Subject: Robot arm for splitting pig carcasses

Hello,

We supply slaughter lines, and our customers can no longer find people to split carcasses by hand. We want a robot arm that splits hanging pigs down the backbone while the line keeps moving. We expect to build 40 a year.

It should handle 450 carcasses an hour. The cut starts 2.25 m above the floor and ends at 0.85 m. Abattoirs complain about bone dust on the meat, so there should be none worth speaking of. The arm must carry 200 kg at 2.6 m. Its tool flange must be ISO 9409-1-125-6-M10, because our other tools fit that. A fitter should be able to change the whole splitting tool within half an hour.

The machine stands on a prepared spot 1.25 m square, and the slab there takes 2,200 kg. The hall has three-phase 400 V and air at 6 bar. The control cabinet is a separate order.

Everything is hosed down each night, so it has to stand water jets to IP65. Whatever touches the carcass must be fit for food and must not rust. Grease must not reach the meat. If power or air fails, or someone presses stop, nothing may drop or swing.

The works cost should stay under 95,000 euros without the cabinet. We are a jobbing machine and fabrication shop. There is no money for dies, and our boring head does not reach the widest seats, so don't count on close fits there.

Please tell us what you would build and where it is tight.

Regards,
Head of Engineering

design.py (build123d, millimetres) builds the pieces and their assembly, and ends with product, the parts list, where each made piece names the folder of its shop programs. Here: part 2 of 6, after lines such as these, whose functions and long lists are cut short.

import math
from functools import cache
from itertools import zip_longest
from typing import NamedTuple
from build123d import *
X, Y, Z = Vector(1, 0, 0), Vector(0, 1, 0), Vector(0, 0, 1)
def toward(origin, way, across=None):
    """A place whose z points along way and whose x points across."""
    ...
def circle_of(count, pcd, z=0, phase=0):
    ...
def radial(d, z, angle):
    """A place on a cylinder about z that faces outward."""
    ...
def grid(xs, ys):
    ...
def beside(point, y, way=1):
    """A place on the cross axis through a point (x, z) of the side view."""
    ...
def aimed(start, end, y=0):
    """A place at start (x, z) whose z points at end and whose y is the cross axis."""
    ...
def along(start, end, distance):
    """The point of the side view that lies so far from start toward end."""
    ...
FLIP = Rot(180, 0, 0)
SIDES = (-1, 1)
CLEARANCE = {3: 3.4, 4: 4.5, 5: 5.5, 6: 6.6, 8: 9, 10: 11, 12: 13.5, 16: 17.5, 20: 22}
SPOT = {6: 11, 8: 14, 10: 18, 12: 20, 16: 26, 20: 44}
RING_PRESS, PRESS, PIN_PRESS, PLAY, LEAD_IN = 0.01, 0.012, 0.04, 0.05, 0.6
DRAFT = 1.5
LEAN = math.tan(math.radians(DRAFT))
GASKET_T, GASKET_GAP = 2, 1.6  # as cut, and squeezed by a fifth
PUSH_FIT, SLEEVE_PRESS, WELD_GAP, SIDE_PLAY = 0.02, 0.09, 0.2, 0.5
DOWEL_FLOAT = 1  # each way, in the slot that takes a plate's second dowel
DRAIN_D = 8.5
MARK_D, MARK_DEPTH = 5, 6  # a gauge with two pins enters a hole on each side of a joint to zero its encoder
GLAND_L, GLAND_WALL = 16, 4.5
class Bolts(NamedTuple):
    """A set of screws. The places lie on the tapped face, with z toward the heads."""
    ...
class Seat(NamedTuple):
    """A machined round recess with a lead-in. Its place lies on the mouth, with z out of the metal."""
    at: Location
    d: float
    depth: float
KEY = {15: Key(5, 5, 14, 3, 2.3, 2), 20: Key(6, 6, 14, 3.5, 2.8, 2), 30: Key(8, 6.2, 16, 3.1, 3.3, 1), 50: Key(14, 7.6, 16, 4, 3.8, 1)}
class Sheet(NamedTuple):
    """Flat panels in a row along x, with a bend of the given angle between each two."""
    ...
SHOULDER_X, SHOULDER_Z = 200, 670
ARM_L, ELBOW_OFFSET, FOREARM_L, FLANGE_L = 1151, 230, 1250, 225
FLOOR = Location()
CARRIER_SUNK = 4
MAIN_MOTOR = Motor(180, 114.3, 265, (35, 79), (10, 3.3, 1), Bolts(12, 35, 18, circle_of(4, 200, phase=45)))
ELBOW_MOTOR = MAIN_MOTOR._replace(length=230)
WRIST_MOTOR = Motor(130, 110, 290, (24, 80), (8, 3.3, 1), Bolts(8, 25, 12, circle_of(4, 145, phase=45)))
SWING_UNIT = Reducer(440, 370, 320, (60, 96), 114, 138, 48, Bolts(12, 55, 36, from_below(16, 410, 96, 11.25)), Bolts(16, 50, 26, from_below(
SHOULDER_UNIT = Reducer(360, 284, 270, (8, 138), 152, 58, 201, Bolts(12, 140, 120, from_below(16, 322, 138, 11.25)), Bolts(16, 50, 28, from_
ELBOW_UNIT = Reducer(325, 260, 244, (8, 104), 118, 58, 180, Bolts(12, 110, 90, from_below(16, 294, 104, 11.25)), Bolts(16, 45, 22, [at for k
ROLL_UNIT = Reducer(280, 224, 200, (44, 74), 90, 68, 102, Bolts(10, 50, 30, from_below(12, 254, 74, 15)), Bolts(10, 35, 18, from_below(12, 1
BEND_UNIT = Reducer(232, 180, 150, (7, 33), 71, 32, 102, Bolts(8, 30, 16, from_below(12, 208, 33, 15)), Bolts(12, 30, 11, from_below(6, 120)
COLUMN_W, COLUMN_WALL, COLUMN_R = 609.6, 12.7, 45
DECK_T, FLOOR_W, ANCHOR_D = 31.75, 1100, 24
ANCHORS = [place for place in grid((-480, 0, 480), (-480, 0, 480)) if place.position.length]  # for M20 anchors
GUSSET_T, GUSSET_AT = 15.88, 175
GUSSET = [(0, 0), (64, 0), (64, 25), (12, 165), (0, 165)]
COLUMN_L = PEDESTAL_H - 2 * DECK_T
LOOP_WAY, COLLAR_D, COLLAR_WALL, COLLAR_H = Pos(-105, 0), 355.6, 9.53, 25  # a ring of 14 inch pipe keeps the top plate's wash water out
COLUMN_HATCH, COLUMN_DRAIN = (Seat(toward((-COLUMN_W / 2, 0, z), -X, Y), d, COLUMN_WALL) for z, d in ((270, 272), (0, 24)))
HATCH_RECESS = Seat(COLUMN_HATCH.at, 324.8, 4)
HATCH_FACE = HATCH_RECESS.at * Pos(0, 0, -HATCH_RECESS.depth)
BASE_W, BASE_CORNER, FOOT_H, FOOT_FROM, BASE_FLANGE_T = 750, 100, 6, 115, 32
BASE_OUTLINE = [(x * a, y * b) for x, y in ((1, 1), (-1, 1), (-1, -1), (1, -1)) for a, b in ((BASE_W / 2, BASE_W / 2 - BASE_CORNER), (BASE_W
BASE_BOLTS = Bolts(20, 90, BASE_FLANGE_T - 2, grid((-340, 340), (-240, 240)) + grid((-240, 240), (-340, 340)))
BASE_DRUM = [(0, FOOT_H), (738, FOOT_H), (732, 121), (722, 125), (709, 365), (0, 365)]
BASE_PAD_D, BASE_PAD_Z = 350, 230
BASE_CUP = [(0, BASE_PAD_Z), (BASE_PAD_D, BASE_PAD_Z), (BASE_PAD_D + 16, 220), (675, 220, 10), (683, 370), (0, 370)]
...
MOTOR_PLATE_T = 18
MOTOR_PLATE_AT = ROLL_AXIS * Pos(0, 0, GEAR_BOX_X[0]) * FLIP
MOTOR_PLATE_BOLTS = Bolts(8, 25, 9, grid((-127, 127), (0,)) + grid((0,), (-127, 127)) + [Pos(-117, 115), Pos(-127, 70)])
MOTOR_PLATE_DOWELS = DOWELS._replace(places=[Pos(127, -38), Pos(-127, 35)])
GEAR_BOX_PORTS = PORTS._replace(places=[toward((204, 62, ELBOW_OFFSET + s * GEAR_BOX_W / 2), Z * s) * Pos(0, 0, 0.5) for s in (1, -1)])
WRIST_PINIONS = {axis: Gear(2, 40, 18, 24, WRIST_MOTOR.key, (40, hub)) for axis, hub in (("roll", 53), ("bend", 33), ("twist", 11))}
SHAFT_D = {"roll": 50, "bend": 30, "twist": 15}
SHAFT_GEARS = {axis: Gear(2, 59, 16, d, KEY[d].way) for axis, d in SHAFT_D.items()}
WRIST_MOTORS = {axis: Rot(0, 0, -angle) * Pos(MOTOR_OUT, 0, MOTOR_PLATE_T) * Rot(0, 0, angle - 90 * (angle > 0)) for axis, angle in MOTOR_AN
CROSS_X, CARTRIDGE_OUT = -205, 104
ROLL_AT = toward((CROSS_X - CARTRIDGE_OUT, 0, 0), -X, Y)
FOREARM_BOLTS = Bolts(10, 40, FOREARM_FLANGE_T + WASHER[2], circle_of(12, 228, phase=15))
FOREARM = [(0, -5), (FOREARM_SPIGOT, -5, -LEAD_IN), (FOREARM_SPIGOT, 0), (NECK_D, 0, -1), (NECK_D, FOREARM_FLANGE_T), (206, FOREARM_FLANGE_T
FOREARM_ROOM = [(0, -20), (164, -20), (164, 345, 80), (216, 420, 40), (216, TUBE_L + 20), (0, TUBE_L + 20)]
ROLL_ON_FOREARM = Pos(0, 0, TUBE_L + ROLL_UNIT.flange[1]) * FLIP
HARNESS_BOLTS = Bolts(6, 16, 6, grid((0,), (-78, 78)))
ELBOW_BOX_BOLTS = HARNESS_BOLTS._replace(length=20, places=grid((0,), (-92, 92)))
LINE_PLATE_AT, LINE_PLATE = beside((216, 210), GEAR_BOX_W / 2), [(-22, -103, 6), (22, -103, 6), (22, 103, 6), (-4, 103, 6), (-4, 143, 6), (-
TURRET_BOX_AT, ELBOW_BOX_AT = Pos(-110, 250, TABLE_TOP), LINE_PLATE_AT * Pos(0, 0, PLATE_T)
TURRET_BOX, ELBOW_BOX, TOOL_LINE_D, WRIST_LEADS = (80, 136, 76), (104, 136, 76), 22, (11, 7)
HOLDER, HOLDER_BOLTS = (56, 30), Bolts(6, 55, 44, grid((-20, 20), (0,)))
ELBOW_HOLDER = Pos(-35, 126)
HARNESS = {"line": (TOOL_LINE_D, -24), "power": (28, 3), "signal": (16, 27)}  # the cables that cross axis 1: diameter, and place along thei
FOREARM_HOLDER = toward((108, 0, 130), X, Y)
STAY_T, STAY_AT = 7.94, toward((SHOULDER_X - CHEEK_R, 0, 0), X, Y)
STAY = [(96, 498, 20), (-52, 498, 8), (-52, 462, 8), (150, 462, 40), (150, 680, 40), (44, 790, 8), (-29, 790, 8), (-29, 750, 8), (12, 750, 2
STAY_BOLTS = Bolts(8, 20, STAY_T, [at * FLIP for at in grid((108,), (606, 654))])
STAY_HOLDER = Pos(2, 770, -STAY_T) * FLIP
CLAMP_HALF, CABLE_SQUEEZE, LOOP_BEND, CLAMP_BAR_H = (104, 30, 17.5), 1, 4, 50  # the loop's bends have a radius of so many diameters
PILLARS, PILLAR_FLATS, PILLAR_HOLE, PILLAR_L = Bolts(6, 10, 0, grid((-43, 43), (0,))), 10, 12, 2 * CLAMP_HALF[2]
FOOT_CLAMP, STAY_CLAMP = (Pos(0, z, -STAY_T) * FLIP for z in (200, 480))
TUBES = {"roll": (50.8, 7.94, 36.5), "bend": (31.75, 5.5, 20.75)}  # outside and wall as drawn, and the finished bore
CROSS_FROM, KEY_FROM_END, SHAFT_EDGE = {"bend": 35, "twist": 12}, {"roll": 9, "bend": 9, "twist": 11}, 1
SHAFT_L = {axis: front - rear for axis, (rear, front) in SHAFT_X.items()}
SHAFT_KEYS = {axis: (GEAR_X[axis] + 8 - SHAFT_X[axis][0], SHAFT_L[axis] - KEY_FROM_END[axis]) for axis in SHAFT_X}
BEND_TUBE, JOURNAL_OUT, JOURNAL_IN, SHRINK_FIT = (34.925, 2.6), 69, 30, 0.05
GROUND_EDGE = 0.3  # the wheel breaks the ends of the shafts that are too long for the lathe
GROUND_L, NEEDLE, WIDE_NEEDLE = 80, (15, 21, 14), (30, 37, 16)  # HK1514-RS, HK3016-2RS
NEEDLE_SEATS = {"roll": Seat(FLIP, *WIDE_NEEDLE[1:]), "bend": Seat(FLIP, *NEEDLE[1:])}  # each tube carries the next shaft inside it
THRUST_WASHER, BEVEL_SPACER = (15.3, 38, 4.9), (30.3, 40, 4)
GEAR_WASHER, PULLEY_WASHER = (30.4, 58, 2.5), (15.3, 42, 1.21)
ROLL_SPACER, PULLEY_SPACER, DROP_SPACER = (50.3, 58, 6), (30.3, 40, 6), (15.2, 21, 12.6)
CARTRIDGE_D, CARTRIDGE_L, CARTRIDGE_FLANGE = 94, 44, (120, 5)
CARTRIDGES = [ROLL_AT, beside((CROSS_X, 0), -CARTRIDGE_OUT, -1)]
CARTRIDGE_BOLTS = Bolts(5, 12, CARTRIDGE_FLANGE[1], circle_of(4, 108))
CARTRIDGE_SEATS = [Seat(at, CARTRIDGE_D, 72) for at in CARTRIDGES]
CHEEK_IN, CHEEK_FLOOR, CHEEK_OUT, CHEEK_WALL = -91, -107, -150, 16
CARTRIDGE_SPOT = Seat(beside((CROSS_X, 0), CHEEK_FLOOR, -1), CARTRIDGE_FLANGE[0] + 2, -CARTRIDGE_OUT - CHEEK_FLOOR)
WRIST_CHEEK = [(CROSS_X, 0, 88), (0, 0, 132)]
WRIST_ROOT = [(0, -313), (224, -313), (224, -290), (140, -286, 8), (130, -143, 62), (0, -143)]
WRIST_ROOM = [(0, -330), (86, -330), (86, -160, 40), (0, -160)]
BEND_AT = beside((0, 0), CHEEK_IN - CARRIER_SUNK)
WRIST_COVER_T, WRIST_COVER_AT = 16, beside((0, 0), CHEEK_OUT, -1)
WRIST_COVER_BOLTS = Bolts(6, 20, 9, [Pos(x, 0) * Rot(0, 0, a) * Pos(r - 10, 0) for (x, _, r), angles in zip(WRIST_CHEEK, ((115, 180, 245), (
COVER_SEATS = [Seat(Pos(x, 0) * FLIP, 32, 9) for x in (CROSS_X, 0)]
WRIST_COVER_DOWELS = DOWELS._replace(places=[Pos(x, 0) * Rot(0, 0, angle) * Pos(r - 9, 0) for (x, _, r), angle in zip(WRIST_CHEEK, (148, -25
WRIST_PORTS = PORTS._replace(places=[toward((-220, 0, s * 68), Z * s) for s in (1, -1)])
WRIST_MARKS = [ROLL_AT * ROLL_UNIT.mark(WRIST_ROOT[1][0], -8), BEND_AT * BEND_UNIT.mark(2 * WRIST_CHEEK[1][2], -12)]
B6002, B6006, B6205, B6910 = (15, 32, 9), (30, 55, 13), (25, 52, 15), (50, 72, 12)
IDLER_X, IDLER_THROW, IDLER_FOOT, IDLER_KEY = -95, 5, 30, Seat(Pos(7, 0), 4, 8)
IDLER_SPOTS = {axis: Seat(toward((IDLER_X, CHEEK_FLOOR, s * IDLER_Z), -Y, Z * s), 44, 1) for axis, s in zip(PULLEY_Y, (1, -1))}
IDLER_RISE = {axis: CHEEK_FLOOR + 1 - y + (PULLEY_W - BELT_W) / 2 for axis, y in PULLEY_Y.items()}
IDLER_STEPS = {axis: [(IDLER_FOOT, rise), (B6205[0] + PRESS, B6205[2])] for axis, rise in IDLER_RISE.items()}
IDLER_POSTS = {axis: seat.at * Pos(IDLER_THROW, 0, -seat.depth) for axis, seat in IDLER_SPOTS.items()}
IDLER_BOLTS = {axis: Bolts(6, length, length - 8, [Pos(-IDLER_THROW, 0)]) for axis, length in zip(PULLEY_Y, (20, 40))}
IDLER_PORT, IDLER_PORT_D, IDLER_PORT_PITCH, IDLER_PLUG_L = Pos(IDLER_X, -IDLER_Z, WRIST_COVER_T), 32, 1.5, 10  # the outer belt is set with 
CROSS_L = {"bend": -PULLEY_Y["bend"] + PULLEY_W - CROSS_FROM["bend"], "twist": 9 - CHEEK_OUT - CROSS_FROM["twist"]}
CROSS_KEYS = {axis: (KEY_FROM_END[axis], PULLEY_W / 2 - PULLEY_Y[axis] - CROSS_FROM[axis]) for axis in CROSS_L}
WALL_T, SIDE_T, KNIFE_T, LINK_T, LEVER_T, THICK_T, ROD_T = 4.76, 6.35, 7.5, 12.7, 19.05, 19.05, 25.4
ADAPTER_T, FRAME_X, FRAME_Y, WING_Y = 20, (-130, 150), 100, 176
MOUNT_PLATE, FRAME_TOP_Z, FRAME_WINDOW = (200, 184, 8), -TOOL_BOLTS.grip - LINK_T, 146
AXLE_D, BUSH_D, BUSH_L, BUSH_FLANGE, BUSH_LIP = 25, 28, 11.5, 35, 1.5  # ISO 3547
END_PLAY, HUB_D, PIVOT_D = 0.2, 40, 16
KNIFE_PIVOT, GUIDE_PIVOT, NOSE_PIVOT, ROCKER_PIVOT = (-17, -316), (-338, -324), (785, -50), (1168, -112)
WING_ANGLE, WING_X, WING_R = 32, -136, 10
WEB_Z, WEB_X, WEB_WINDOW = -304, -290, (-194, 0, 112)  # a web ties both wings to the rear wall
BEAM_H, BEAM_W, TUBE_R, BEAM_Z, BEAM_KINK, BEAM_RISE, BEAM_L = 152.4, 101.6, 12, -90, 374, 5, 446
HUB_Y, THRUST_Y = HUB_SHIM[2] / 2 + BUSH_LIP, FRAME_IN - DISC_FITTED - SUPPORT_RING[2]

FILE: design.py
KNIFE_AXLE = [(AXLE_D - PLAY, FRAME_Y + THRUST_Y), (BUSH_FLANGE - PLAY, FRAME_Y - THRUST_Y)]
NOSE_Y = BEAM_W / 2 + BUSH_LIP + SIDE_PLAY
NOSE_SIDE = [(706, 20, 62), (830, 44, 100), (1068, 62, 40), (1218, 43, 14), (1204, -148, 30), (1130, -142, 30), (1103, -72, 50), (1066, -42, 20), (720, -134, 62)]
NOSE_TOP = [(1211, -22), (1215, 41), (1068, 59.5), (842, 42.5)]
NOSE_FLOOR = [(846, 37), (930, -75.5), (1066, -39.5), (1101, -67)]
NOSE_RAM = ((488, -104), (730, -13))  # folds the nose down behind the carcass's back
NOSE_CRANK = [(706, -22, 14), (768, -88, 40), along(*NOSE_FLOOR[:2], 58), along(*NOSE_FLOOR[:2], 8), (775, -6, 40), (716, 10, 14)]
PIN_WAY_D = 22  # reamer, pin and pliers reach the cranks through the nose's sides
ROCKER = [(1040, -219, 22), (1170, -190, 80), (1338, -188, 24), (1338, -130, 24), (1202, -126, 16), (1198, -38, 20), (1118, -42, 28), (1122, -142, 16), (1040, -171, 22)]
# With the nose folded down, the back turns the rocker by 26 degrees, and then both pairs of rollers lie on it.
ROCKER_STOP, ROCKER_SWING, SLOT_PLAY = (1168, -62), 33, 0.5
STOP_R = ROCKER_STOP[1] - ROCKER_PIVOT[1]
# A coil on its hub turns it back with 3.6 N m, where its weight asks 2.3: one leg lies behind the stop pin, the other is hooked into the rocker
COIL_WIRE, COIL_R, COIL_TURNS, COIL_PITCH, COIL_FREE = 4, 24, 5, 4.8, 64
COIL_LEGS, COIL_HOOK, HOOK_R = (58, 48), (12, 2), 6  # the hook's straight end: in the rocker, and above it
COIL_AT = beside(ROCKER_PIVOT, THICK_T / 2) * Rot(0, 0, -math.degrees(math.asin((COIL_R + (PIVOT_D + COIL_WIRE - PLAY) / 2) / STOP_R)))
HOOK_AT, HOOK_HOLE = Pos(COIL_R, COIL_LEGS[0] + HOOK_R), 4.2
ROLLERS = {"Spine roller": ((1062, -192), 128), "Nose roller": ((1310, -158), 154)}
ROLLER_Y, ROLLER_W, ROLLER_DISH = 10, 75, 12
ROLLER_POCKETS = [Seat(at, 20, 14) for at in circle_of(8, 72, ROLLER_W - ROLLER_DISH, 22.5)]
ROLLER_AXLE_L = 2 * (ROLLER_Y + ROLLER_W - ROLLER_DISH + END_PLAY)
LINK_Y = WING_Y + BUSH_LIP + SIDE_PLAY
GUIDE_BAR, GUIDE_BAR_D, DRUM_AXIS, DRUM_D, DRUM_W = (-334, -436), 38.1, (-292, -566), 134, 72
DRUM_ROOM = (50, 120, 58)  # inner and outer diameter and depth of the hollow in its back
LINK = [(*GUIDE_PIVOT, 40), (*GUIDE_BAR, 48), (*DRUM_AXIS, 36), (-312, -350, 36)]
GUIDE_Y, GUIDE_X, GUIDE_TOP_Z = 75, 119, -394
GUIDE_SIDE = [(-372, GUIDE_TOP_Z + 2, 30), (-372, -496, 30), (-163, -548), (GUIDE_X, -606), (GUIDE_X, -440), (-167, GUIDE_TOP_Z + 2, 40)]
GUIDE_TOP = [(GUIDE_X - 2, -442), (-167, GUIDE_TOP_Z), (-340, GUIDE_TOP_Z)]
GUIDE_FLOOR = [(-340, -502), (-163, -546), (GUIDE_X - 12, -601.5)]  # it ends short of the flange, so that the box drains
GUIDE_FLANGE_AT, GUIDE_FLANGE = toward((GUIDE_X, 0, -523), X, Y), (2 * GUIDE_Y + 4, 170)
GUIDE_BOLTS = Bolts(10, 25, LINK_T, [place * Pos(0, 0, LINK_T) for place in grid((-64, 64), (-56, 0, 56))])
STEM_H, STEM_L, STEM_DROP = 127, 322, 5
STEM_AT = Pos(GUIDE_X + 2 * LINK_T, 0, GUIDE_FLANGE_AT.position.Z) * Rot(0, STEM_DROP, 0)
SHOE = [(322, -434, 62), (326, -628, 92), (478, -636, 52), (492, -548, 50), (578, -512, 24), (548, -446, 30), (490, -452, 60)]
SHOE_SLOT, SHOE_EYE = (386, -506, 88, 44), Pos(528, -502)
STEM_BOSS_D, STEM_BOSS_HOLE = 22.225, 22.5
SHOE_BOLTS = Bolts(10, 25, LINK_T, [Pos(435, -514), Pos(446, -592)])
GUIDE_RAM, EYE_W = ((-175, -222), (-205, -370)), 16
LUG_H, SHORT_LUG_H, LUG_FOOT, LUG_R = FRAME_X[0] - GUIDE_RAM[0][0], GUIDE_RAM[1][1] - GUIDE_TOP_Z, 48, 19
LUG_Y = EYE_W / 2 + SIDE_PLAY
CLIP_Y = {"beam": BEAM_W / 2 + SIDE_PLAY, "nose": NOSE_Y + WALL_T + SIDE_PLAY, "lug": LUG_Y + SIDE_T + SIDE_PLAY}
REAR_WALL_Z, REAR_WALL_T = (WEB_Z - 4, FRAME_TOP_Z), 9.53
REAR_WALL_AT = toward((FRAME_X[0], 0, 0), X, Y)
# The shelf is screwed on by two tabs, and comes off before the knife motor does
SHELF_Z, SHELF_BEND, SHELF_TAB = -116, FRAME_X[0] - WING_R - SIDE_T, 60
SHELF_TOP = [(-303, -100, 10), (-214, -156, 10), (-152, -156, 6), (-152, -93), (SHELF_BEND, -93), (SHELF_BEND, 93), (-220, 93), (-236, 100, 10), (-303, 100, 6)]
SHELF = Sheet(SIDE_T, WING_R, [SHELF_TOP, [(0, -93), (SHELF_TAB, -93, 6), (SHELF_TAB, 93, 6), (0, 93)]], [-90])
SHELF_NOTCH = [(x, s * y, *radius) for s in SIDES for x, y, *radius in ((0, 69), (-151, 69, 3), (-151, 50, 3), (-216, 50, 8))[::s]]
SHELF_AT, SHELF_BOLTS = Pos(0, 0, SHELF_Z - SIDE_T), Bolts(8, 16, SIDE_T, [at * FLIP for at in grid((-81, 81), (-154, -180))])
VALVES_AT, JUNCTION_AT = Pos(-182, -104, SHELF_Z), Pos(-258, -30, SHELF_Z)
VALVE_BOLTS, JUNCTION_BOLTS = Bolts(5, 10, 5, grid((0,), (-40, 40))), Bolts(5, 10, 5, grid((0,), (-52, 64)))
MANIFOLD, JUNCTION_BOX = (56, 66, 46), (72, 84, 92)
VALVE_GLANDS = {
    **{k: (toward((x, -MANIFOLD[1] / 2, z), -Y), 8) for k, (x, z) in enumerate(((-15, 35), (15, 35), (-15, 14), (15, 14)))},
    **{name: (toward((-MANIFOLD[0] / 2, -20, z), -X), d) for name, z, d in (("lead", 14, 6), ("air", 35, 8))},
}
SWITCH_LEAD, SWITCH, SWITCH_BAND = 4, (7, 7, 26), (0.8, 9)  # a magnetic switch at each end of both cylinders' strokes
JUNCTION_GLANDS = {
    **{name: (toward((-12, JUNCTION_BOX[1] / 2, z), Y), d) for name, z, d in (("line", 22, TOOL_LINE_D), ("motor", 70, 10))},
    **{name: (toward((-18, -JUNCTION_BOX[1] / 2, at.position.Z), -Y), d) for name, (at, d) in VALVE_GLANDS.items() if name in ("lead", "air")},
    **{k: (toward((-JUNCTION_BOX[0] / 2, y, 20), -X), SWITCH_LEAD) for k, y in enumerate((-27, -9, 9, 27))},
}
TOOL_HOLDER = JUNCTION_AT * Pos(-12, 112)
CAPS = {"Small cap": (44, 14), "Large cap": (82, 22)}
CAP_BOLT = Bolts(10, 20, 4, [Location()])


# ======== Features that many pieces share


def outline(points):
    """A face through (x, y) corners; a third number rounds that corner, or chamfers it if negative."""
    if sum(a[0] * b[1] - a[1] * b[0] for a, b in zip(points, [*points[1:], points[0]])) < 0:
        points = points[::-1]
    with BuildSketch() as sketch:
        Polygon(*[p[:2] for p in points], align=None)
        for x, y, size in [p for p in points if len(p) == 3]:
            corner = vertices().sort_by_distance((x, y, 0))[0]
            fillet(corner, size) if size > 0 else chamfer(corner, -size)
    return sketch.sketch


def oblong(width, height, radius=0):
    return outline([(x * width / 2, y * height / 2, radius)[: 3 if radius else 2] for x, y in ((-1, -1), (1, -1), (1, 1), (-1, 1))])


def disc(d):
    return Face(Wire.make_circle(d / 2))


def dowel_slot(width):
    with BuildSketch() as sketch:
        SlotCenterToCenter(2 * DOWEL_FLOAT, width)
    return sketch.sketch


def hull(circles, inset=0):
    """The face that a band would span round circles (x, y, radius), given anticlockwise."""
    runs = []
    for (x0, y0, r0), (x1, y1, r1) in zip(circles, [*circles[1:], circles[0]]):
        angle = math.atan2(y1 - y0, x1 - x0) - math.acos((r0 - r1) / math.hypot(x1 - x0, y1 - y0))
        out = Vector(math.cos(angle), math.sin(angle))
        runs.append((Vector(x0, y0) + out * (r0 - inset), Vector(x1, y1) + out * (r1 - inset)))
    with BuildSketch() as sketch:
        with BuildLine():
            for (start, end), (after, _) in zip(runs, [*runs[1:], runs[0]]):
                Line(start, end)
                TangentArc(end, after, tangent=end - start)
        make_face()
    return sketch.sketch


def parted(x0, x1, y0, y1, radius):
    """A rounded oblong whose sides have draft both ways from the parting at x = 0."""
    return outline([(0, y0), (x1, y0 + LEAN * x1, radius), (x1, y1 - LEAN * x1, radius), (0, y1), (x0, y1 + LEAN * x0, radius), (x0, y0 - LEAN * x0, radius)])


def prism(face, height, at=FLOOR, taper=0):
    with BuildPart() as part:
        extrude(face, height, taper=taper)
    return at * part.part


def side_plate(points, y0, y1):
    """An outline of the side view, from y0 to y1."""
    return prism(outline(points), y1 - y0, beside((0, 0), y1, -1))


def turned(profile, at=FLOOR):
    """A body of revolution about z through (diameter, height) corners."""
    face = Plane.XZ * outline([(p[0] / 2, *p[1:]) for p in profile])
    with BuildPart() as part:
        revolve(face, Axis.Z)
    return at * part.part


def stepped(steps, bore=0, start=0, edge=LEAD_IN):
    """The profile of a shaft of (diameter, length) steps, with its outer corners chamfered."""
    sizes, profile = [bore, *(d for d, _ in steps), bore], []
    z = start
    for k, (d, length) in enumerate(steps):
        for height, other in ((z, sizes[k]), (z + length, sizes[k + 2])):
            profile.append((d, height, -edge) if edge and d - other > 3 * edge else (d, height))
        z += length
    return [*profile, *[(bore, height, -edge) if bore and edge else (bore, height) for height in (z, start)]]


def rounds(places, d, low, high, mode=Mode.ADD):
    add([at * Solid.make_cylinder(d / 2, high - low, Plane.XY.offset(low)) for at in places], mode=mode)


def holes(places, d, low, high=0):
    rounds(places, d, low, high, Mode.SUBTRACT)


def tap(bolts, depth=None):
    holes(bolts.places, bolts.d, -(depth or bolts.depth))


def clear(bolts, spot=0):
    """Clearance holes, with a counterbore or spot face of that depth."""
    holes(bolts.places, CLEARANCE[bolts.d], 0, bolts.grip)
    if spot:
        holes(bolts.places, SPOT[bolts.d], bolts.grip, bolts.grip + spot)


def bore(*seats):
    for at, d, depth in seats:
        add(turned([(0, -depth), (d, -depth), (d, -LEAD_IN), (d + 2 * LEAD_IN, 0), (0, 0)], at), mode=Mode.SUBTRACT)


def relief(seat):
    """The recess under a blind bearing seat that keeps the inner ring clear."""
    return Seat(seat.at * Pos(0, 0, -seat.depth), seat.d - 6, 1.5)


def ream(seats):
    """Dowel holes with a countersunk mouth."""
    bore(*seats)


def hole_and_slot(pins):
    """The first dowel places a plate. The second floats in a slot, and only keeps the plate from turning."""
    hole, (at, d, depth) = pins.slotted()
    ream([hole])
    add([prism(dowel_slot(d), depth, at * FLIP), prism(dowel_slot(d + 2 * LEAD_IN), LEAD_IN, at * FLIP, 45)], mode=Mode.SUBTRACT)


def marks(*places):
    holes(places, MARK_D, -MARK_DEPTH, 1)


def glands(exits):
    """A cable gland at each (place, cable's diameter)."""
    add([turned([(0, -4), (d + 2 * GLAND_WALL, -4), (d + 2 * GLAND_WALL, GLAND_L, -2), (0, GLAND_L)], at) for at, d in exits])


def keyways(d, heights):
    """Each way's round ends lie beyond its key, which bears over its whole length."""
    key = KEY[d]
    add([prism(oblong(key.length + key.width, key.width, key.width / 2 - 0.01), d, at) for at in key_places(d, heights)], mode=Mode.SUBTRACT)


def key_places(d, heights, frame=FLOOR):
    return [frame * radial(d - 2 * KEY[d].sunk, z, 180 * k) for z in heights for k in range(KEY[d].copies)]


def keyed_bore(d, keyway, low, high):
    holes([FLOOR], d, low, high)
    if keyway:
        width, depth, copies = keyway
        add([prism(oblong(d / 2 + depth, width), high - low, at) for at in circle_of(copies, d / 2 + depth, low)], mode=Mode.SUBTRACT)


def plate(face, thick, *patterns):
    """A flat piece on z = 0; each pattern is a list of places and their holes' diameter."""
    with BuildPart() as part:
        extrude(face, thick)
        for places, d in patterns:
            holes([Pos(at.position.X, at.position.Y) for at in places], d, 0, thick)
    return part.part


def points(*spots):
    return [Pos(*spot[:2]) for spot in spots]


def bend_line(panel):
    """Where a panel ends, and the span of the bend there."""
    end = max(p[0] for p in panel)
    return end, *sorted(p[1] for p in panel if p[0] == end)


def folded(sheet):
    with BuildPart() as part:
        at = Location()
        for panel, angle in zip_longest(sheet.panels, sheet.angles):
            add(prism(outline(panel), sheet.thick, at))
            if angle:
                end, low, high = bend_line(panel)
                centre = sheet.thick + sheet.radius if angle > 0 else -sheet.radius
                section = Face(Wire.make_polygon([(end, low, 0), (end, high, 0), (end, high, sheet.thick), (end, low, sheet.thick)]))
                add(at * Solid.revolve(section, abs(angle), Axis((end, 0, centre), -Y if angle > 0 else Y)))
                at = at * Pos(end, 0, centre) * Rot(0, -angle, 0) * Pos(0, 0, -centre)
    return part.part


def band(path, width, thick=COVER_T, radius=5):
    """A strip that follows a path of the side view, with its metal to the left of the path."""
    ways = [math.degrees(math.atan2(b[1] - a[1], b[0] - a[0])) for a, b in zip(path, path[1:])]
    angles = [(b - a + 180) % 360 - 180 for a, b in zip(ways, ways[1:])]
    back = [0, *((radius + thick * (angle > 0)) * math.tan(math.radians(abs(angle)) / 2) for angle in angles), 0]
    lengths = [math.dist(a, b) - back[k] - back[k + 1] for k, (a, b) in enumerate(zip(path, path[1:]))]
    return Sheet(thick, radius, [[(0, -width / 2), (length, -width / 2), (length, width / 2), (0, width / 2)] for length in lengths], angles)


def band_place(path):
    return aimed(*path[:2]) * Rot(0, -90, 0)


def box_tube(height, length, start=0, end=0):
    """Rectangular tube along x, with each end cut at that many degrees from square."""
    lean = [math.tan(math.radians(angle)) * height for angle in (start, end)]
    with BuildPart() as part:
        with BuildSketch(Plane.YZ.offset(-height)):
            RectangleRounded(BEAM_W, height, TUBE_R)
            RectangleRounded(BEAM_W - 2 * WALL_T, height - 2 * WALL_T, TUBE_R - WALL_T, mode=Mode.SUBTRACT)
        extrude(amount=length + 2 * height)
        add(side_plate([(-lean[0], -height), (length - lean[1], -height), (length + lean[1], height), (lean[0], height)], -BEAM_W, BEAM_W), mode=Mode.INTERSECT)
    return part.part


BACKLASH, PRESSURE_ANGLE = 0.12, math.radians(20)


def half_tooth(module, teeth, radius):
    """Half the angle that an involute tooth takes up at a radius."""
    at = math.acos(min(1, module * teeth / 2 * math.cos(PRESSURE_ANGLE) / radius))
    return (math.pi * module / 2 - BACKLASH) / (module * teeth) + math.tan(PRESSURE_ANGLE) - PRESSURE_ANGLE - math.tan(at) + at


def set_screw(gear):
    """The screw through a pinion's hub, a quarter turn from its key."""
    d, length = (8, 10) if gear.bore > 30 else (6, 8)
    return Bolts(d, length, 0, [toward((0, -gear.hub[0] / 2, gear.width + gear.hub[1] / 2), -Y)])


def spur_gear(gear):
    pitch = gear.module * gear.teeth / 2
    root, tip = pitch - 1.25 * gear.module, pitch + gear.module
    foot = max(root, pitch * math.cos(PRESSURE_ANGLE))

    def flank(k, side, radius):
        angle = 2 * math.pi * k / gear.teeth + side * half_tooth(gear.module, gear.teeth, radius)
        return Vector(radius * math.cos(angle), radius * math.sin(angle))

    edges = []
    for k in range(gear.teeth):
        for side in SIDES:
            edges.append(Edge.make_three_point_arc(*(flank(k, side, r) for r in (foot, (foot + tip) / 2, tip))))
            if foot > root:
                edges.append(Edge.make_line(flank(k, side, root), flank(k, side, foot)))
        edges += [Edge.make_three_point_arc(*(flank(k, side, tip) for side in (-1, 0, 1))), Edge.make_line(flank(k, 1, root), flank(k + 1, -1, root))]
    length = gear.width + (gear.hub[1] if gear.hub else 0)
    with BuildPart() as part:
        extrude(Face(Wire(edges)), gear.width, dir=Z)
        if gear.hub:
            rounds([FLOOR], gear.hub[0], gear.width, length)
            tap(set_screw(gear))
        keyed_bore(gear.bore, gear.keyway, 0, length)
        bore(Seat(FLIP, gear.bore, 1), Seat(Pos(0, 0, length), gear.bore, 1))
    return part.part


def meshed(gear, other, way):
    """The turn that meshes a gear with another, which has a tooth at 0 degrees and sees this one in the direction way."""
    return way + 180 + (180 + way * other.teeth) / gear.teeth


# ======== Pedestal


def make_floor_plate():
    return plate(oblong(FLOOR_W, FLOOR_W, 60), DECK_T, (ANCHORS, ANCHOR_D), ([FLOOR], 500))


def make_column():
    with BuildPart() as part:
        with BuildSketch():
            RectangleRounded(COLUMN_W, COLUMN_W, COLUMN_R)
            RectangleRounded(COLUMN_W - 2 * COLUMN_WALL, COLUMN_W - 2 * COLUMN_WALL, COLUMN_R - COLUMN_WALL, mode=Mode.SUBTRACT)
        extrude(amount=COLUMN_L)
        for at, d, depth in (COLUMN_HATCH, HATCH_RECESS, COLUMN_DRAIN):
            holes([at], d, -depth)
        tap(HEAD_COVER_BOLTS.at(HATCH_FACE), COLUMN_WALL)
    return part.part


def make_top_plate():
    """Water from the base runs off round the collar, between the base's feet."""
    return plate(outline(BASE_OUTLINE), DECK_T, (BASE_BOLTS.places, CLEARANCE[BASE_BOLTS.d]), ([LOOP_WAY], COLLAR_D - 2 * COLLAR_WALL))


def make_plate_collar():
    return plate(disc(COLLAR_D), COLLAR_H, ([FLOOR], COLLAR_D - 2 * COLLAR_WALL))


def make_clamp_bar():
    return plate(oblong(COLUMN_W - 2 * COLUMN_WALL - WELD_GAP, CLAMP_BAR_H), STAY_T, (PILLARS.places, PILLARS.d))


@cache
def make_clamp_half():
    """Two of them close on each other, and their grooves squeeze the cables' jackets."""
    length, width, height = CLAMP_HALF
    with BuildPart() as part:
        extrude(oblong(length, width, 4), height)
        bore(*(Seat(beside((x, height), s * width / 2, s), d - CABLE_SQUEEZE, width) for d, x in HARNESS.values() for s in SIDES))
        bore(*(Seat(at * end, PILLAR_HOLE, height) for at in PILLARS.places for end in (FLIP, Pos(0, 0, height))))
    return part.part


@cache
def make_gusset():
    return plate(outline(GUSSET), GUSSET_T)

# ======== Base


def base_skin():
    with BuildPart() as part:
        add(prism(outline(BASE_OUTLINE), BASE_FLANGE_T - FOOT_H, Pos(0, 0, FOOT_H), DRAFT))
        add([prism(base_foot(), FOOT_H, Rot(0, 0, 90 * k) * Pos(0, 0, FOOT_H) * FLIP, DRAFT) for k in range(4)])
        add(turned(BASE_DRUM))
        box = [(-BOX_W / 2, FOOT_H), (BOX_W / 2, FOOT_H), (BOX_W / 2 - LEAN * BOX_H, BOX_H, 10), (LEAN * BOX_H - BOX_W / 2, BOX_H, 10)]
        add(prism(outline(box), 150, toward((BOX_X, 0, 0), X, Y)))
        add(prism(oblong(*STOP_LUG[:2], 6), STOP_LUG[2] - BOX_H, Pos(STOP_X, 0, BOX_H), DRAFT))
        add(prism(oblong(*TYPE_PAD[:2], 3), TYPE_PAD[2], TYPE_PAD_AT, DRAFT))
        add(turned(BASE_CUP), mode=Mode.SUBTRACT)
    return part.part


def base_foot():
    return outline([(FOOT_FROM, FOOT_FROM), (BASE_W / 2, FOOT_FROM), *BASE_OUTLINE[:2], (FOOT_FROM, BASE_W / 2)])


def base_room():
    near, far, low, high = FORK_POCKET
    with BuildPart() as part:
        add(turned(BASE_ROOM))
        rounds([FLOOR], SLEEVE_D - 8, 0, BASE_PAD_Z + 10)
        add([prism(oblong(far - near, high - low, 6), BASE_W, beside((s * (near + far) / 2, (low + high) / 2), -BASE_W / 2)) for s in SIDES])
        add([prism(oblong(60, high - low, 6), 100, beside((x * far, (low + high) / 2), y * FORK_LIP, y)) for x in SIDES for y in SIDES])
        add(prism(oblong(*BOX_WINDOW, 12), 96, BOX_FACE * Pos(0, 0, -86)))
        add(prism(oblong(BOX_WINDOW[0] - 30, 124, 12), 150, BOX_FACE * Pos(0, 16, -150)))
    return part.part


def make_base():
    with BuildPart() as part:
        add(base_skin())
        add(base_room(), mode=Mode.SUBTRACT)
        x, start, end = BASE_DATUM
        add(prism(outline([(x, start, 8), (x + 30, start), (x + 30, end), (x, end)]), BASE_FLANGE_T + 1), mode=Mode.SUBTRACT)
        bore(SWING_UNIT.carrier_seat(SWING_AT), *SLEEVE_SEATS)
        clear(SWING_UNIT.carrier_bolts.at(SWING_AT), 4)
        clear(BASE_BOLTS, 4)
        holes(BASE_DRAINS, DRAIN_D, -30)
        tap(PLATE_BOLTS.at(BOX_FACE))
        tap(SWING_BUFFERS)
        holes([EARTH_SPOT.at], EARTH_SPOT.d, -EARTH_SPOT.depth)
        tap(EARTH_BOLT)
        tap(BASE_HOLES)
        marks(BASE_MARK)
    return part.part


def make_connector_plate():
    face = oblong(*PLATE_SIZE, 10) - POWER_SOCKET * Pos(0, 0, -PLATE_T) * oblong(*POWER_WINDOW, 3)
    tapped_m4 = SOCKET_BOLTS.at(*SOCKETS).places + POWER_BOLTS.at(POWER_SOCKET).places + BATTERY_BOLTS.at(BATTERY_FACE).places
    return plate(face, PLATE_T, (PLATE_BOLTS.places, CLEARANCE[6]), (SOCKETS, SOCKET_D + 0.5), (tapped_m4, 4), (STANDOFFS.places, 3), ([BATTERY_FACE * BATTERY_WAY.at], BATTERY_WAY.d))


def gasket(face, window, bolts):
    return plate(face - window, GASKET_T, (bolts.places, CLEARANCE[bolts.d]))


def make_plate_gasket():
    return gasket(oblong(*PLATE_SIZE, 10), oblong(*BOX_WINDOW, 12), PLATE_BOLTS)


def make_battery_gasket():
    return gasket(oblong(*BATTERY_RIM, 6), oblong(*BATTERY_ROOM, 2), BATTERY_BOLTS)


def make_battery_hood():
    """Keeps the wash water off the board."""
    with BuildPart() as part:
        extrude(oblong(*(side + 2 * BATTERY_WALL for side in BATTERY_ROOM), 6), BATTERY_DEPTH + BATTERY_WALL)
        extrude(oblong(*BATTERY_RIM, 6), BATTERY_WALL)
        extrude(oblong(*BATTERY_ROOM, 2), BATTERY_DEPTH, mode=Mode.SUBTRACT)
        clear(BATTERY_BOLTS)
    return part.part


def make_battery_board():
    return plate(oblong(*BOARD_SIZE), BOARD_T, (BOARD_BOLTS.places, 3.2), (CELL_HOLDER, 3.5), ([BATTERY_WAY.at], BATTERY_WAY.d))


def make_cable_sleeve():
    outside = stepped([(SLEEVE_D + SLEEVE_PRESS, 21), (SLEEVE_COLLAR, 6), (SLEEVE_D, SLEEVE_L - 27)], SLEEVE_BORE, edge=1)[:-2]
    with BuildPart() as part:
        add(turned([*outside, (SLEEVE_BORE, SLEEVE_L, SLEEVE_MOUTH_R), (SLEEVE_BORE, 0, SLEEVE_MOUTH_R)]))
    return part.part


# ======== Turret


def arch(radius):
    """The cheek's side view: round over the shoulder axis, with legs down to the table."""
    with BuildSketch() as sketch:
        with Locations((SHOULDER_X, SHOULDER_Z)):
            Circle(radius)
            Rectangle(2 * radius, SHOULDER_Z - TABLE_TOP, align=(Align.CENTER, Align.MAX))
    return sketch.sketch


def turret_cheek():
    seat = SHOULDER_UNIT.case_seat(SHOULDER_AT)
    with BuildPart() as part:
        add(prism(arch(CHEEK_R), 400, beside((0, 0), 400, -1)))
        add(prism(outline(HOOD_SIDE), 500, toward((-50, 0, 0), X, Y)), mode=Mode.INTERSECT)
        add(prism(outline(HOOD_RIB), HOOD_WALL, toward((SHOULDER_X - CHEEK_R, 0, 0), X, Y)))
        add(prism(arch(CHEEK_R - HOOD_WALL), 400 - CHEEK_Y[1], beside((0, 0), 400, -1)), mode=Mode.SUBTRACT)
        rounds([seat.at], 348, -20, 0)
        add(prism(oblong(MOTOR_PAD, MOTOR_PAD, 16), 10, SHOULDER_MOTOR_AT * Pos(0, 0, -10)))
        holes([seat.at], seat.d - 8, -20)
        rounds(EYE_BOSSES.places, 40, -12, 0)
        add(prism(oblong(*CHEEK_PAD[:2], 4), CHEEK_PAD[2], CHEEK_PAD_AT))
    return part.part


def turret_body():
    under = Pos(0, 0, TABLE_UNDER)
    motor = Pos(SWING_MOTOR_AT.position.X, SWING_MOTOR_AT.position.Y)
    pad = oblong(BLOCK_X[1] - BLOCK_X[0] + 16, 166, 8)
    with BuildPart() as part:
        add(turned([(0, TABLE_UNDER), (TABLE_D, TABLE_UNDER), (TABLE_D - 2, TABLE_TOP, 4), (0, TABLE_TOP)]))
        add(prism(outline(TABLE_LOBE), TABLE_TOP - TABLE_UNDER, under, DRAFT))
        add([turned(TURRET_SKIRT), turned(TURRET_RIM)])
        boss = [(0, RIM_Z), (RIM_BOSS_D - 3, RIM_Z), (RIM_BOSS_D, TABLE_UNDER), (0, TABLE_UNDER)]
        add([turned(boss, at) for at in circle_of(RIM_BOSSES, TABLE_D - RIM_BOSS_D - 2)[2:-1]])
        add([prism(pad, height, Pos(BLOCK_AT.position.X - 6, 0) * under * way, DRAFT) for height, way in ((TABLE_UNDER - RIM_Z, FLIP), (14, FLOOR))])
        add(turned([(0, 338), (124, 338), (132, TABLE_UNDER), (0, TABLE_UNDER)], motor) - turned([(0, 300), (362, 300), (362, 420), (0, 420)]))
        add(prism(oblong(MOTOR_PAD, MOTOR_PAD, 16), 5, SWING_MOTOR_AT * Pos(0, 0, -5), DRAFT))
        add(prism(disc(156), 5, SLEEVE_SEAL.at * Pos(0, 0, -5), DRAFT))
        add(turret_cheek())
        add([side_plate(SPRING_POST, y, y + POST_T) for y in (SPRING_Y - FORK_GAP / 2 - POST_T, SPRING_Y + FORK_GAP / 2)])
        add(prism(oblong(*CRADLE[:2], 6), CRADLE[2], Pos(*CRADLE_AT, TABLE_TOP), DRAFT))
    return part.part


def turret_room():
    with BuildPart() as part:
        rounds([FLOOR], SLEEVE_D + 8, TABLE_UNDER - 10, TABLE_TOP + 20)
        rounds([SWING_MOTOR_AT], 88, -86, 15)
        rounds([SHOULDER_MOTOR_AT], 70, -40, 15)
    return part.part


def fork_seat(seat):
    """The spot face, bore and threads for a pin of the gas spring."""
    holes([seat.at], PIN_SPOT, 0, 6)
    holes([seat.at], seat.d, -seat.depth)
    tap(PIN_BOLTS.at(seat.at), FORK_T)


def make_turret():
    with BuildPart() as part:
        add(turret_body())
        add(turret_room(), mode=Mode.SUBTRACT)
        add(prism(oblong(20, 140), 40, TABLE_FLAT * Pos(10, 0, -1)), mode=Mode.SUBTRACT)
        bore(SWING_UNIT.case_seat(SWING_AT), SHOULDER_UNIT.case_seat(SHOULDER_AT), SLEEVE_SEAL)
        bore(MAIN_MOTOR.seat(SWING_MOTOR_AT), MAIN_MOTOR.seat(SHOULDER_MOTOR_AT))
        tap(SWING_UNIT.case_bolts.at(SWING_AT))
        tap(SHOULDER_UNIT.case_bolts.at(SHOULDER_AT))
        tap(MAIN_MOTOR.bolts.at(SWING_MOTOR_AT, SHOULDER_MOTOR_AT))
        tap(BLOCK_BOLTS.at(BLOCK_AT))
        ream(BLOCK_DOWEL.at(BLOCK_AT).slip())
        tap(PAD_HOLES)
        marks(TURRET_MARK)
        tap(SHOULDER_BUFFERS)
        fork_seat(POST_SEAT)
        tap(STAY_BOLTS.at(STAY_AT))
        tap(HARNESS_BOLTS.at(TURRET_BOX_AT))
        tap(EYE_BOSSES, 24)
        tap(SWING_PORTS, 32)
        tap(SHOULDER_PORTS, 32)
        holes(TABLE_DRAINS, DRAIN_D, -34)
    return part.part


def make_stop_block():
    depth = BLOCK_X[1] - BLOCK_X[0]
    with BuildPart() as part:
        add(prism(outline(STOP_BLOCK), depth, toward((-depth / 2, 0, 0), X, Y)))
        clear(BLOCK_BOLTS)
        ream(BLOCK_DOWEL.tight())
    return part.part


def make_swing_pinion():
    return spur_gear(SWING_PINION)


def make_centre_gear():
    with BuildPart() as part:
        add(spur_gear(CENTRE_GEAR))
        bore(Seat(FLIP, CENTRE_SPIGOT, CARRIER_SUNK))
        clear(CENTRE_BOLTS)
    return part.part


@cache
def make_spring_pin():
    with BuildPart() as part:
        add(turned(stepped([(PIN_D - PLAY, FORK_W + 2), PIN_FLANGE], start=-FORK_W - 2)))
        clear(PIN_BOLTS)
    return part.part


def make_line_stay():
    tapped_m6 = HOLDER_BOLTS.at(STAY_HOLDER).places + PILLARS.at(STAY_CLAMP).places
    return plate(outline(STAY), STAY_T, (STAY_BOLTS.places, CLEARANCE[STAY_BOLTS.d]), (tapped_m6, HOLDER_BOLTS.d))


# ======== Lower arm


def arm_shank(wall=0):
    sections = [Pos(0, 0, z) * parted(x0 + wall, x1 - wall, y0 + wall, y1 - wall, ARM_CORNER - wall) for z, x0, x1, y0, y1 in ARM_ROWS]
    with BuildPart() as part:
        loft(sections)
    return part.part


def arm_hump(wall=0):
    sections = [Pos(0, 0, z) * parted(HUMP_X[0] + wall, HUMP_X[1] - wall, y - 110, y - wall, ARM_CORNER - wall) for z, y in HUMP_ROWS]
    with BuildPart() as part:
        loft(sections, ruled=True)
    return part.part


def pad(face, at, height=30):
    """A raised pad whose top is the face and whose sides spread into the casting."""
    size = face.bounding_box().size
    spread = 1 + 0.3 * height / min(size.X, size.Y)
    with BuildPart() as part:
        loft([Pos(0, 0, -height) * face.scale(spread), face], ruled=True)
    return at * part.part


def spring_ears():
    half = FORK_W / 2 + 8
    with BuildPart() as part:
        add(side_plate(ARM_EAR, SPRING_Y - half, SPRING_Y + half))
        add(prism(parted(-300, 100, SPRING_Y - half, SPRING_Y + half, 2), 300, Pos(0, 0, -150)), mode=Mode.INTERSECT)
        holes([beside(SPRING_EAR, SPRING_Y)], 400, -FORK_GAP / 2, FORK_GAP / 2)
    return part.part


def arm_skin():
    with BuildPart() as part:
        add([arm_shank(), arm_hump()])
        add(turned(HUB, beside((0, 0), 0)))
        add(turned(ARM_HEAD, beside((0, ARM_L), 0)))
        lug = [(x, z + LEAN * (abs(x) - 226) * (1 if z < 0 else -1)) for x, z in [ARM_LUG[0], (0, ARM_LUG[0][1]), *ARM_LUG[1:]]]
        add([side_plate(lug, -300, 0) & prism(parted(rear, 240, *ys, 2), 100, Pos(0, 0, -40)) for rear, ys in ((-100, ARM_LUG_Y), (-240, REAR_LUG_Y))])
        add(spring_ears())
        add(pad(oblong(*FRONT_PAD, 16), FRONT_PAD_AT, 22))
        add(pad(disc(ROUND_COVER_D + 4), ROUND_COVER_AT, 16))
        add(pad(oblong(*NAME_PAD, 6), NAME_PAD_AT, 14))
        add([pad(oblong(*CLAMP_BOSS, 12), at, 38) for at in CLAMP_BOSSES])
    return part.part


def arm_room():
    with BuildPart() as part:
        add([arm_shank(ARM_WALL), arm_hump(HUMP_WALL)])
        holes([ELBOW_MOTOR_AT], 276, -60, 4)
        holes([HUB_COVER_AT], HEAD_COVER_D + 4, -30)
        add(turned(HUB_ROOM, beside((0, 0), 0)))
        add(turned(HEAD_ROOM, beside((0, ARM_L), 0)))
        rounds([ROUND_COVER_AT], ROUND_WINDOW, -40, 10)
        rounds([ELBOW_MOTOR_AT], 70, -60, 10)
        add(prism(oblong(*LONG_WINDOW), 50, LONG_COVER_AT * Pos(0, 0, -40)))
    return part.part


def make_lower_arm():
    with BuildPart() as part:
        add(arm_skin())
        add(arm_room(), mode=Mode.SUBTRACT)
        for unit, at in ((SHOULDER_UNIT, HUB_AT), (ELBOW_UNIT, HEAD_AT)):
            add(turned(HUB_RELIEF, at), mode=Mode.SUBTRACT)
            bore(unit.carrier_seat(at))
            clear(unit.carrier_bolts.at(at), 20)
        holes(FIXTURE_HOLES, DRAIN_D, -40)
        bore(ELBOW_MOTOR.seat(ELBOW_MOTOR_AT))
        for at, d, depth in CABLE_WAYS:
            holes([at], d, -depth - 4)
            holes([at], d + 2 * GROMMET_LAND, 0, 6)
        tap(HUB_PORTS)
        tap(ARM_HOLE)
        marks(*ARM_MARKS)
        tap(ELBOW_MOTOR.bolts.at(ELBOW_MOTOR_AT))
        fork_seat(EAR_SEAT)
        for bolts in arm_tappings():
            tap(bolts)
    return part.part


def arm_tappings():
    return [HEAD_COVER_BOLTS.at(HEAD_COVER_AT, HUB_COVER_AT), ROUND_COVER_BOLTS.at(ROUND_COVER_AT), LONG_COVER_BOLTS.at(LONG_COVER_AT), BRACKET_BOLTS.at(BRACKET_AT), CLAMP_BOLTS.at(*CLAMP_BOSSES)]


@cache
def make_head_cover():
    return plate(disc(HEAD_COVER_D), COVER_T, (HEAD_COVER_BOLTS.places, CLEARANCE[6]))


def make_round_cover():
    return plate(disc(ROUND_COVER_D), COVER_T, (ROUND_COVER_BOLTS.places, CLEARANCE[6]))


def make_long_cover():
    return plate(oblong(*LONG_COVER, 22), COVER_T, (LONG_COVER_BOLTS.places, CLEARANCE[6]))


@cache
def make_head_gasket():
    return gasket(disc(HEAD_COVER_D), disc(HEAD_ROOM[1][0]), HEAD_COVER_BOLTS)


def make_round_gasket():
    return gasket(disc(ROUND_COVER_D), disc(ROUND_WINDOW), ROUND_COVER_BOLTS)


def make_long_gasket():
    return gasket(oblong(*LONG_COVER, 22), oblong(*LONG_WINDOW), LONG_COVER_BOLTS)


def make_arm_bracket():
    with BuildPart() as part:
        add(folded(BRACKET))
        clear(BRACKET_BOLTS)
    return part.part


# ======== Elbow housing, forearm and the three shafts


def gear_box_outline():
    half = GEAR_BOX_W / 2
    return parted(-half, half, -half - 2, half + 2, 16)


def elbow_skin():
    rear, front = GEAR_BOX_X
    plan = [(0, -GEAR_BOX_W), (front - LEAN * GEAR_BOX_W, -GEAR_BOX_W), (front, 0), (front - LEAN * GEAR_BOX_W, GEAR_BOX_W), (0, GEAR_BOX_W)]
    with BuildPart() as part:
        add(turned(ELBOW_DRUM, beside((0, 0), 0)))
        add(prism(outline(ELBOW_WEB), ELBOW_WEB_T, beside((0, 0), 0, -1), DRAFT) - turned(WEB_RAMP, beside((0, 0), 0)))
        add(prism(gear_box_outline(), front - rear, ROLL_AXIS * Pos(0, 0, rear)) & prism(outline(plan), 2 * ELBOW_OFFSET))
        add(turned(NECK, ROLL_AXIS))
    return part.part


def elbow_room():
    seat = ELBOW_UNIT.case_seat(ELBOW_AT)
    with BuildPart() as part:
        add(prism(oblong(GEAR_ROOM_W, GEAR_ROOM_W, 48), GEAR_ROOM_X - GEAR_BOX_X[0] + 10, ROLL_AXIS * Pos(0, 0, GEAR_BOX_X[0] - 10)))
        fillet(faces().sort_by(Axis.X)[-1].edges(), 4)
        add(turned(NECK_ROOM, ROLL_AXIS))
        rounds([ROLL_AXIS], 48, GEAR_BOX_X[0], NECK_X)
        rounds([seat.at], seat.d - 8, -20, 10)
    return part.part


def make_elbow_housing():
    with BuildPart() as part:
        add(elbow_skin())
        add(elbow_room(), mode=Mode.SUBTRACT)
        bore(ELBOW_UNIT.case_seat(ELBOW_AT), NECK_SEAT, *ROLL_SHAFT_SEATS)
        tap(ELBOW_UNIT.case_bolts.at(ELBOW_AT))
        tap(MOTOR_PLATE_BOLTS.at(MOTOR_PLATE_AT))
        tap(FOREARM_BOLTS.at(FOREARM_AT))
        tap(ELBOW_BOX_BOLTS.at(LINE_PLATE_AT), HARNESS_BOLTS.depth)
        tap(ELBOW_PORTS, 20)
        tap(GEAR_BOX_PORTS, 20)
        ream(MOTOR_PLATE_DOWELS.at(MOTOR_PLATE_AT).tight())
    return part.part

def make_line_plate():
    """It lies under the elbow's box and carries the clamp that takes the tool line's weight off the gland."""
    return plate(outline(LINE_PLATE), PLATE_T, (ELBOW_BOX_BOLTS.places, CLEARANCE[ELBOW_BOX_BOLTS.d]), (HOLDER_BOLTS.at(ELBOW_HOLDER).places, HOLDER_BOLTS.d))


PLATE_BEARING = Seat(FLIP, 32, 9)
PINION_WAY = 88


def make_motor_plate():
    with BuildPart() as part:
        extrude(gear_box_outline(), MOTOR_PLATE_T)
        bore(*[WRIST_MOTOR.seat(at) for at in WRIST_MOTORS.values()], PLATE_BEARING, relief(PLATE_BEARING))
        holes(WRIST_MOTORS.values(), PINION_WAY, -MOTOR_PLATE_T)
        tap(WRIST_MOTOR.bolts.at(*WRIST_MOTORS.values()), MOTOR_PLATE_T)
        clear(MOTOR_PLATE_BOLTS, MOTOR_PLATE_T)
        hole_and_slot(MOTOR_PLATE_DOWELS)
    return part.part


def holder_boss():
    return pad(oblong(HOLDER[0] + 6, HOLDER[1] + 6, 6), FOREARM_HOLDER, 20)


def make_forearm():
    with BuildPart() as part:
        add([turned(FOREARM), holder_boss()])
        add(turned(FOREARM_ROOM), mode=Mode.SUBTRACT)
        bore(ROLL_UNIT.case_seat(ROLL_ON_FOREARM))
        clear(FOREARM_BOLTS)
        tap(HOLDER_BOLTS.at(FOREARM_HOLDER))
        tap(ROLL_UNIT.case_bolts.at(ROLL_ON_FOREARM))
    return part.part


def make_roll_pinion():
    return spur_gear(WRIST_PINIONS["roll"])


def make_bend_pinion():
    return spur_gear(WRIST_PINIONS["bend"])


def make_twist_pinion():
    return spur_gear(WRIST_PINIONS["twist"])


def make_roll_gear():
    return spur_gear(SHAFT_GEARS["roll"])


def make_bend_gear():
    return spur_gear(SHAFT_GEARS["bend"])


def make_twist_gear():
    return spur_gear(SHAFT_GEARS["twist"])


def hollow_shaft(axis, length, keys):
    """Drawn tube, ground at both ends, with a needle bearing's seat in the first."""
    d, (stock, _, hole) = SHAFT_D[axis] + PRESS, TUBES[axis]
    drawn = [(d, GROUND_L), (stock, GROUND_L), (stock, length - GROUND_L), (d, length - GROUND_L)] if length > 2 * GROUND_L else []
    edge = GROUND_EDGE if drawn else SHAFT_EDGE
    with BuildPart() as part:
        add(turned([(hole, 0), (d, 0, -edge), *drawn, (d, length, -edge), (hole, length)]))
        bore(NEEDLE_SEATS[axis])
        keyways(SHAFT_D[axis], keys)
    return part.part


def solid_shaft(steps, keys, edge=LEAD_IN):
    with BuildPart() as part:
        add(turned(stepped(steps, edge=edge)))
        keyways(SHAFT_D["twist"], keys)
    return part.part


def make_roll_shaft():
    return hollow_shaft("roll", SHAFT_L["roll"], SHAFT_KEYS["roll"])


def make_bend_shaft():
    """A drawn tube that is shrunk on a journal at each end."""
    d, wall = BEND_TUBE
    with BuildPart() as part:
        add(turned(stepped([(d, BEND_TUBE_L)], d - 2 * wall, edge=0)))
        bore(*(Seat(at, SOCKET_BORE, JOURNAL_IN) for at in (FLIP, Pos(0, 0, BEND_TUBE_L))))
    return part.part


BEND_TUBE_L, SOCKET_BORE = SHAFT_L["bend"] - 2 * JOURNAL_OUT, SHAFT_D["bend"] + PRESS - SHRINK_FIT
BEND_SOCKETS = (0, BEND_TUBE_L - JOURNAL_IN)


@cache
def make_bend_journal():
    return hollow_shaft("bend", JOURNAL_OUT + JOURNAL_IN, [KEY_FROM_END["bend"]])


def make_twist_shaft():
    return solid_shaft([(SHAFT_D["twist"] + PRESS, SHAFT_L["twist"])], SHAFT_KEYS["twist"], GROUND_EDGE)


# ======== Wrist


def wrist_skin():
    with BuildPart() as part:
        add(prism(hull(WRIST_CHEEK), CHEEK_IN - CHEEK_OUT, beside((0, 0), CHEEK_IN, -1)))
        fillet(faces().sort_by(Axis.Y)[-1].edges(), 8)
        add(turned(WRIST_ROOT, toward((0, 0, 0), X, Y)))
        rounds([beside((CROSS_X, 0), 0, -1)], 122, 10, -CHEEK_FLOOR)
    return part.part


def wrist_room():
    with BuildPart() as part:
        add(prism(hull(WRIST_CHEEK, CHEEK_WALL + 2), CHEEK_FLOOR - CHEEK_OUT + 10, beside((0, 0), CHEEK_FLOOR, -1)))
        fillet(faces().sort_by(Axis.Y)[-1].edges(), 4)
        add(turned(WRIST_ROOM, toward((0, 0, 0), X, Y)))
        rounds([beside((CROSS_X, 0), 0, -1)], 82, 0, -CHEEK_OUT)
        rounds([BEND_AT], 50, -30, 20)
    return part.part


def make_wrist_housing():
    with BuildPart() as part:
        add(wrist_skin())
        add(wrist_room(), mode=Mode.SUBTRACT)
        bore(ROLL_UNIT.carrier_seat(ROLL_AT), BEND_UNIT.carrier_seat(BEND_AT), CARTRIDGE_SPOT, *CARTRIDGE_SEATS)
        clear(ROLL_UNIT.carrier_bolts.at(ROLL_AT), 10)
        clear(BEND_UNIT.carrier_bolts.at(BEND_AT), 4)
        tap(CARTRIDGE_BOLTS.at(*CARTRIDGES))
        for axis, (at, d, depth) in IDLER_SPOTS.items():
            holes([at], d, -depth)
            tap(IDLER_BOLTS[axis].at(IDLER_POSTS[axis]))
        tap(WRIST_COVER_BOLTS.at(WRIST_COVER_AT))
        ream(WRIST_COVER_DOWELS.at(WRIST_COVER_AT).tight())
        tap(WRIST_PORTS, 26)
        marks(*WRIST_MARKS)
    return part.part


WRIST_COVER_R = 4


def make_wrist_cover():
    with BuildPart() as part:
        extrude(hull(WRIST_CHEEK), WRIST_COVER_T)
        fillet(faces().sort_by(Axis.Z)[-1].edges(), WRIST_COVER_R)
        bore(*COVER_SEATS, *map(relief, COVER_SEATS))
        clear(WRIST_COVER_BOLTS, WRIST_COVER_T)
        hole_and_slot(WRIST_COVER_DOWELS)
        holes([IDLER_PORT], IDLER_PORT_D, -WRIST_COVER_T)
    return part.part


@cache
def make_bearing_cartridge():
    with BuildPart() as part:
        add(turned(stepped([(CARTRIDGE_D - PLAY, CARTRIDGE_L), CARTRIDGE_FLANGE], B6006[1] - 6, -CARTRIDGE_L)))
        bore(Seat(Pos(0, 0, -CARTRIDGE_L) * FLIP, B6006[1], CARTRIDGE_L))
        clear(CARTRIDGE_BOLTS)
    return part.part


def sleeve(hole, outer, length):
    with BuildPart() as part:
        add(turned(stepped([(outer, length)], hole, edge=0.4)))
    return part.part


def washer(hole, outer, thick):
    return plate(disc(outer), thick, ([FLOOR], hole))


@cache
def make_bearing_spacer():
    return sleeve(*BEVEL_SPACER[:2], CARTRIDGE_L - 2 * B6006[2])


def make_drop_spacer():
    return sleeve(*DROP_SPACER)


def make_roll_spacer():
    return sleeve(*ROLL_SPACER)


def make_pulley_spacer():
    return sleeve(*PULLEY_SPACER)


@cache
def make_bevel_spacer():
    return washer(*BEVEL_SPACER)


@cache
def make_thrust_washer():
    return sleeve(*THRUST_WASHER)


def make_gear_washer():
    return washer(*GEAR_WASHER)


@cache
def make_pulley_washer():
    return washer(*PULLEY_WASHER)


def idler_post(axis):
    """An eccentric post; a pin in the small hole turns it, and its screw clamps it."""
    top = IDLER_RISE[axis] + B6205[2]
    with BuildPart() as part:
        add(turned(stepped(IDLER_STEPS[axis])))
        clear(IDLER_BOLTS[axis], top)
        holes([IDLER_KEY.at], IDLER_KEY.d, top - IDLER_KEY.depth, top)
    return part.part


def make_bend_idler_post():
    return idler_post("bend")


def make_twist_idler_post():
    return idler_post("twist")


def make_cross_tube():
    return hollow_shaft("bend", CROSS_L["bend"], CROSS_KEYS["bend"])
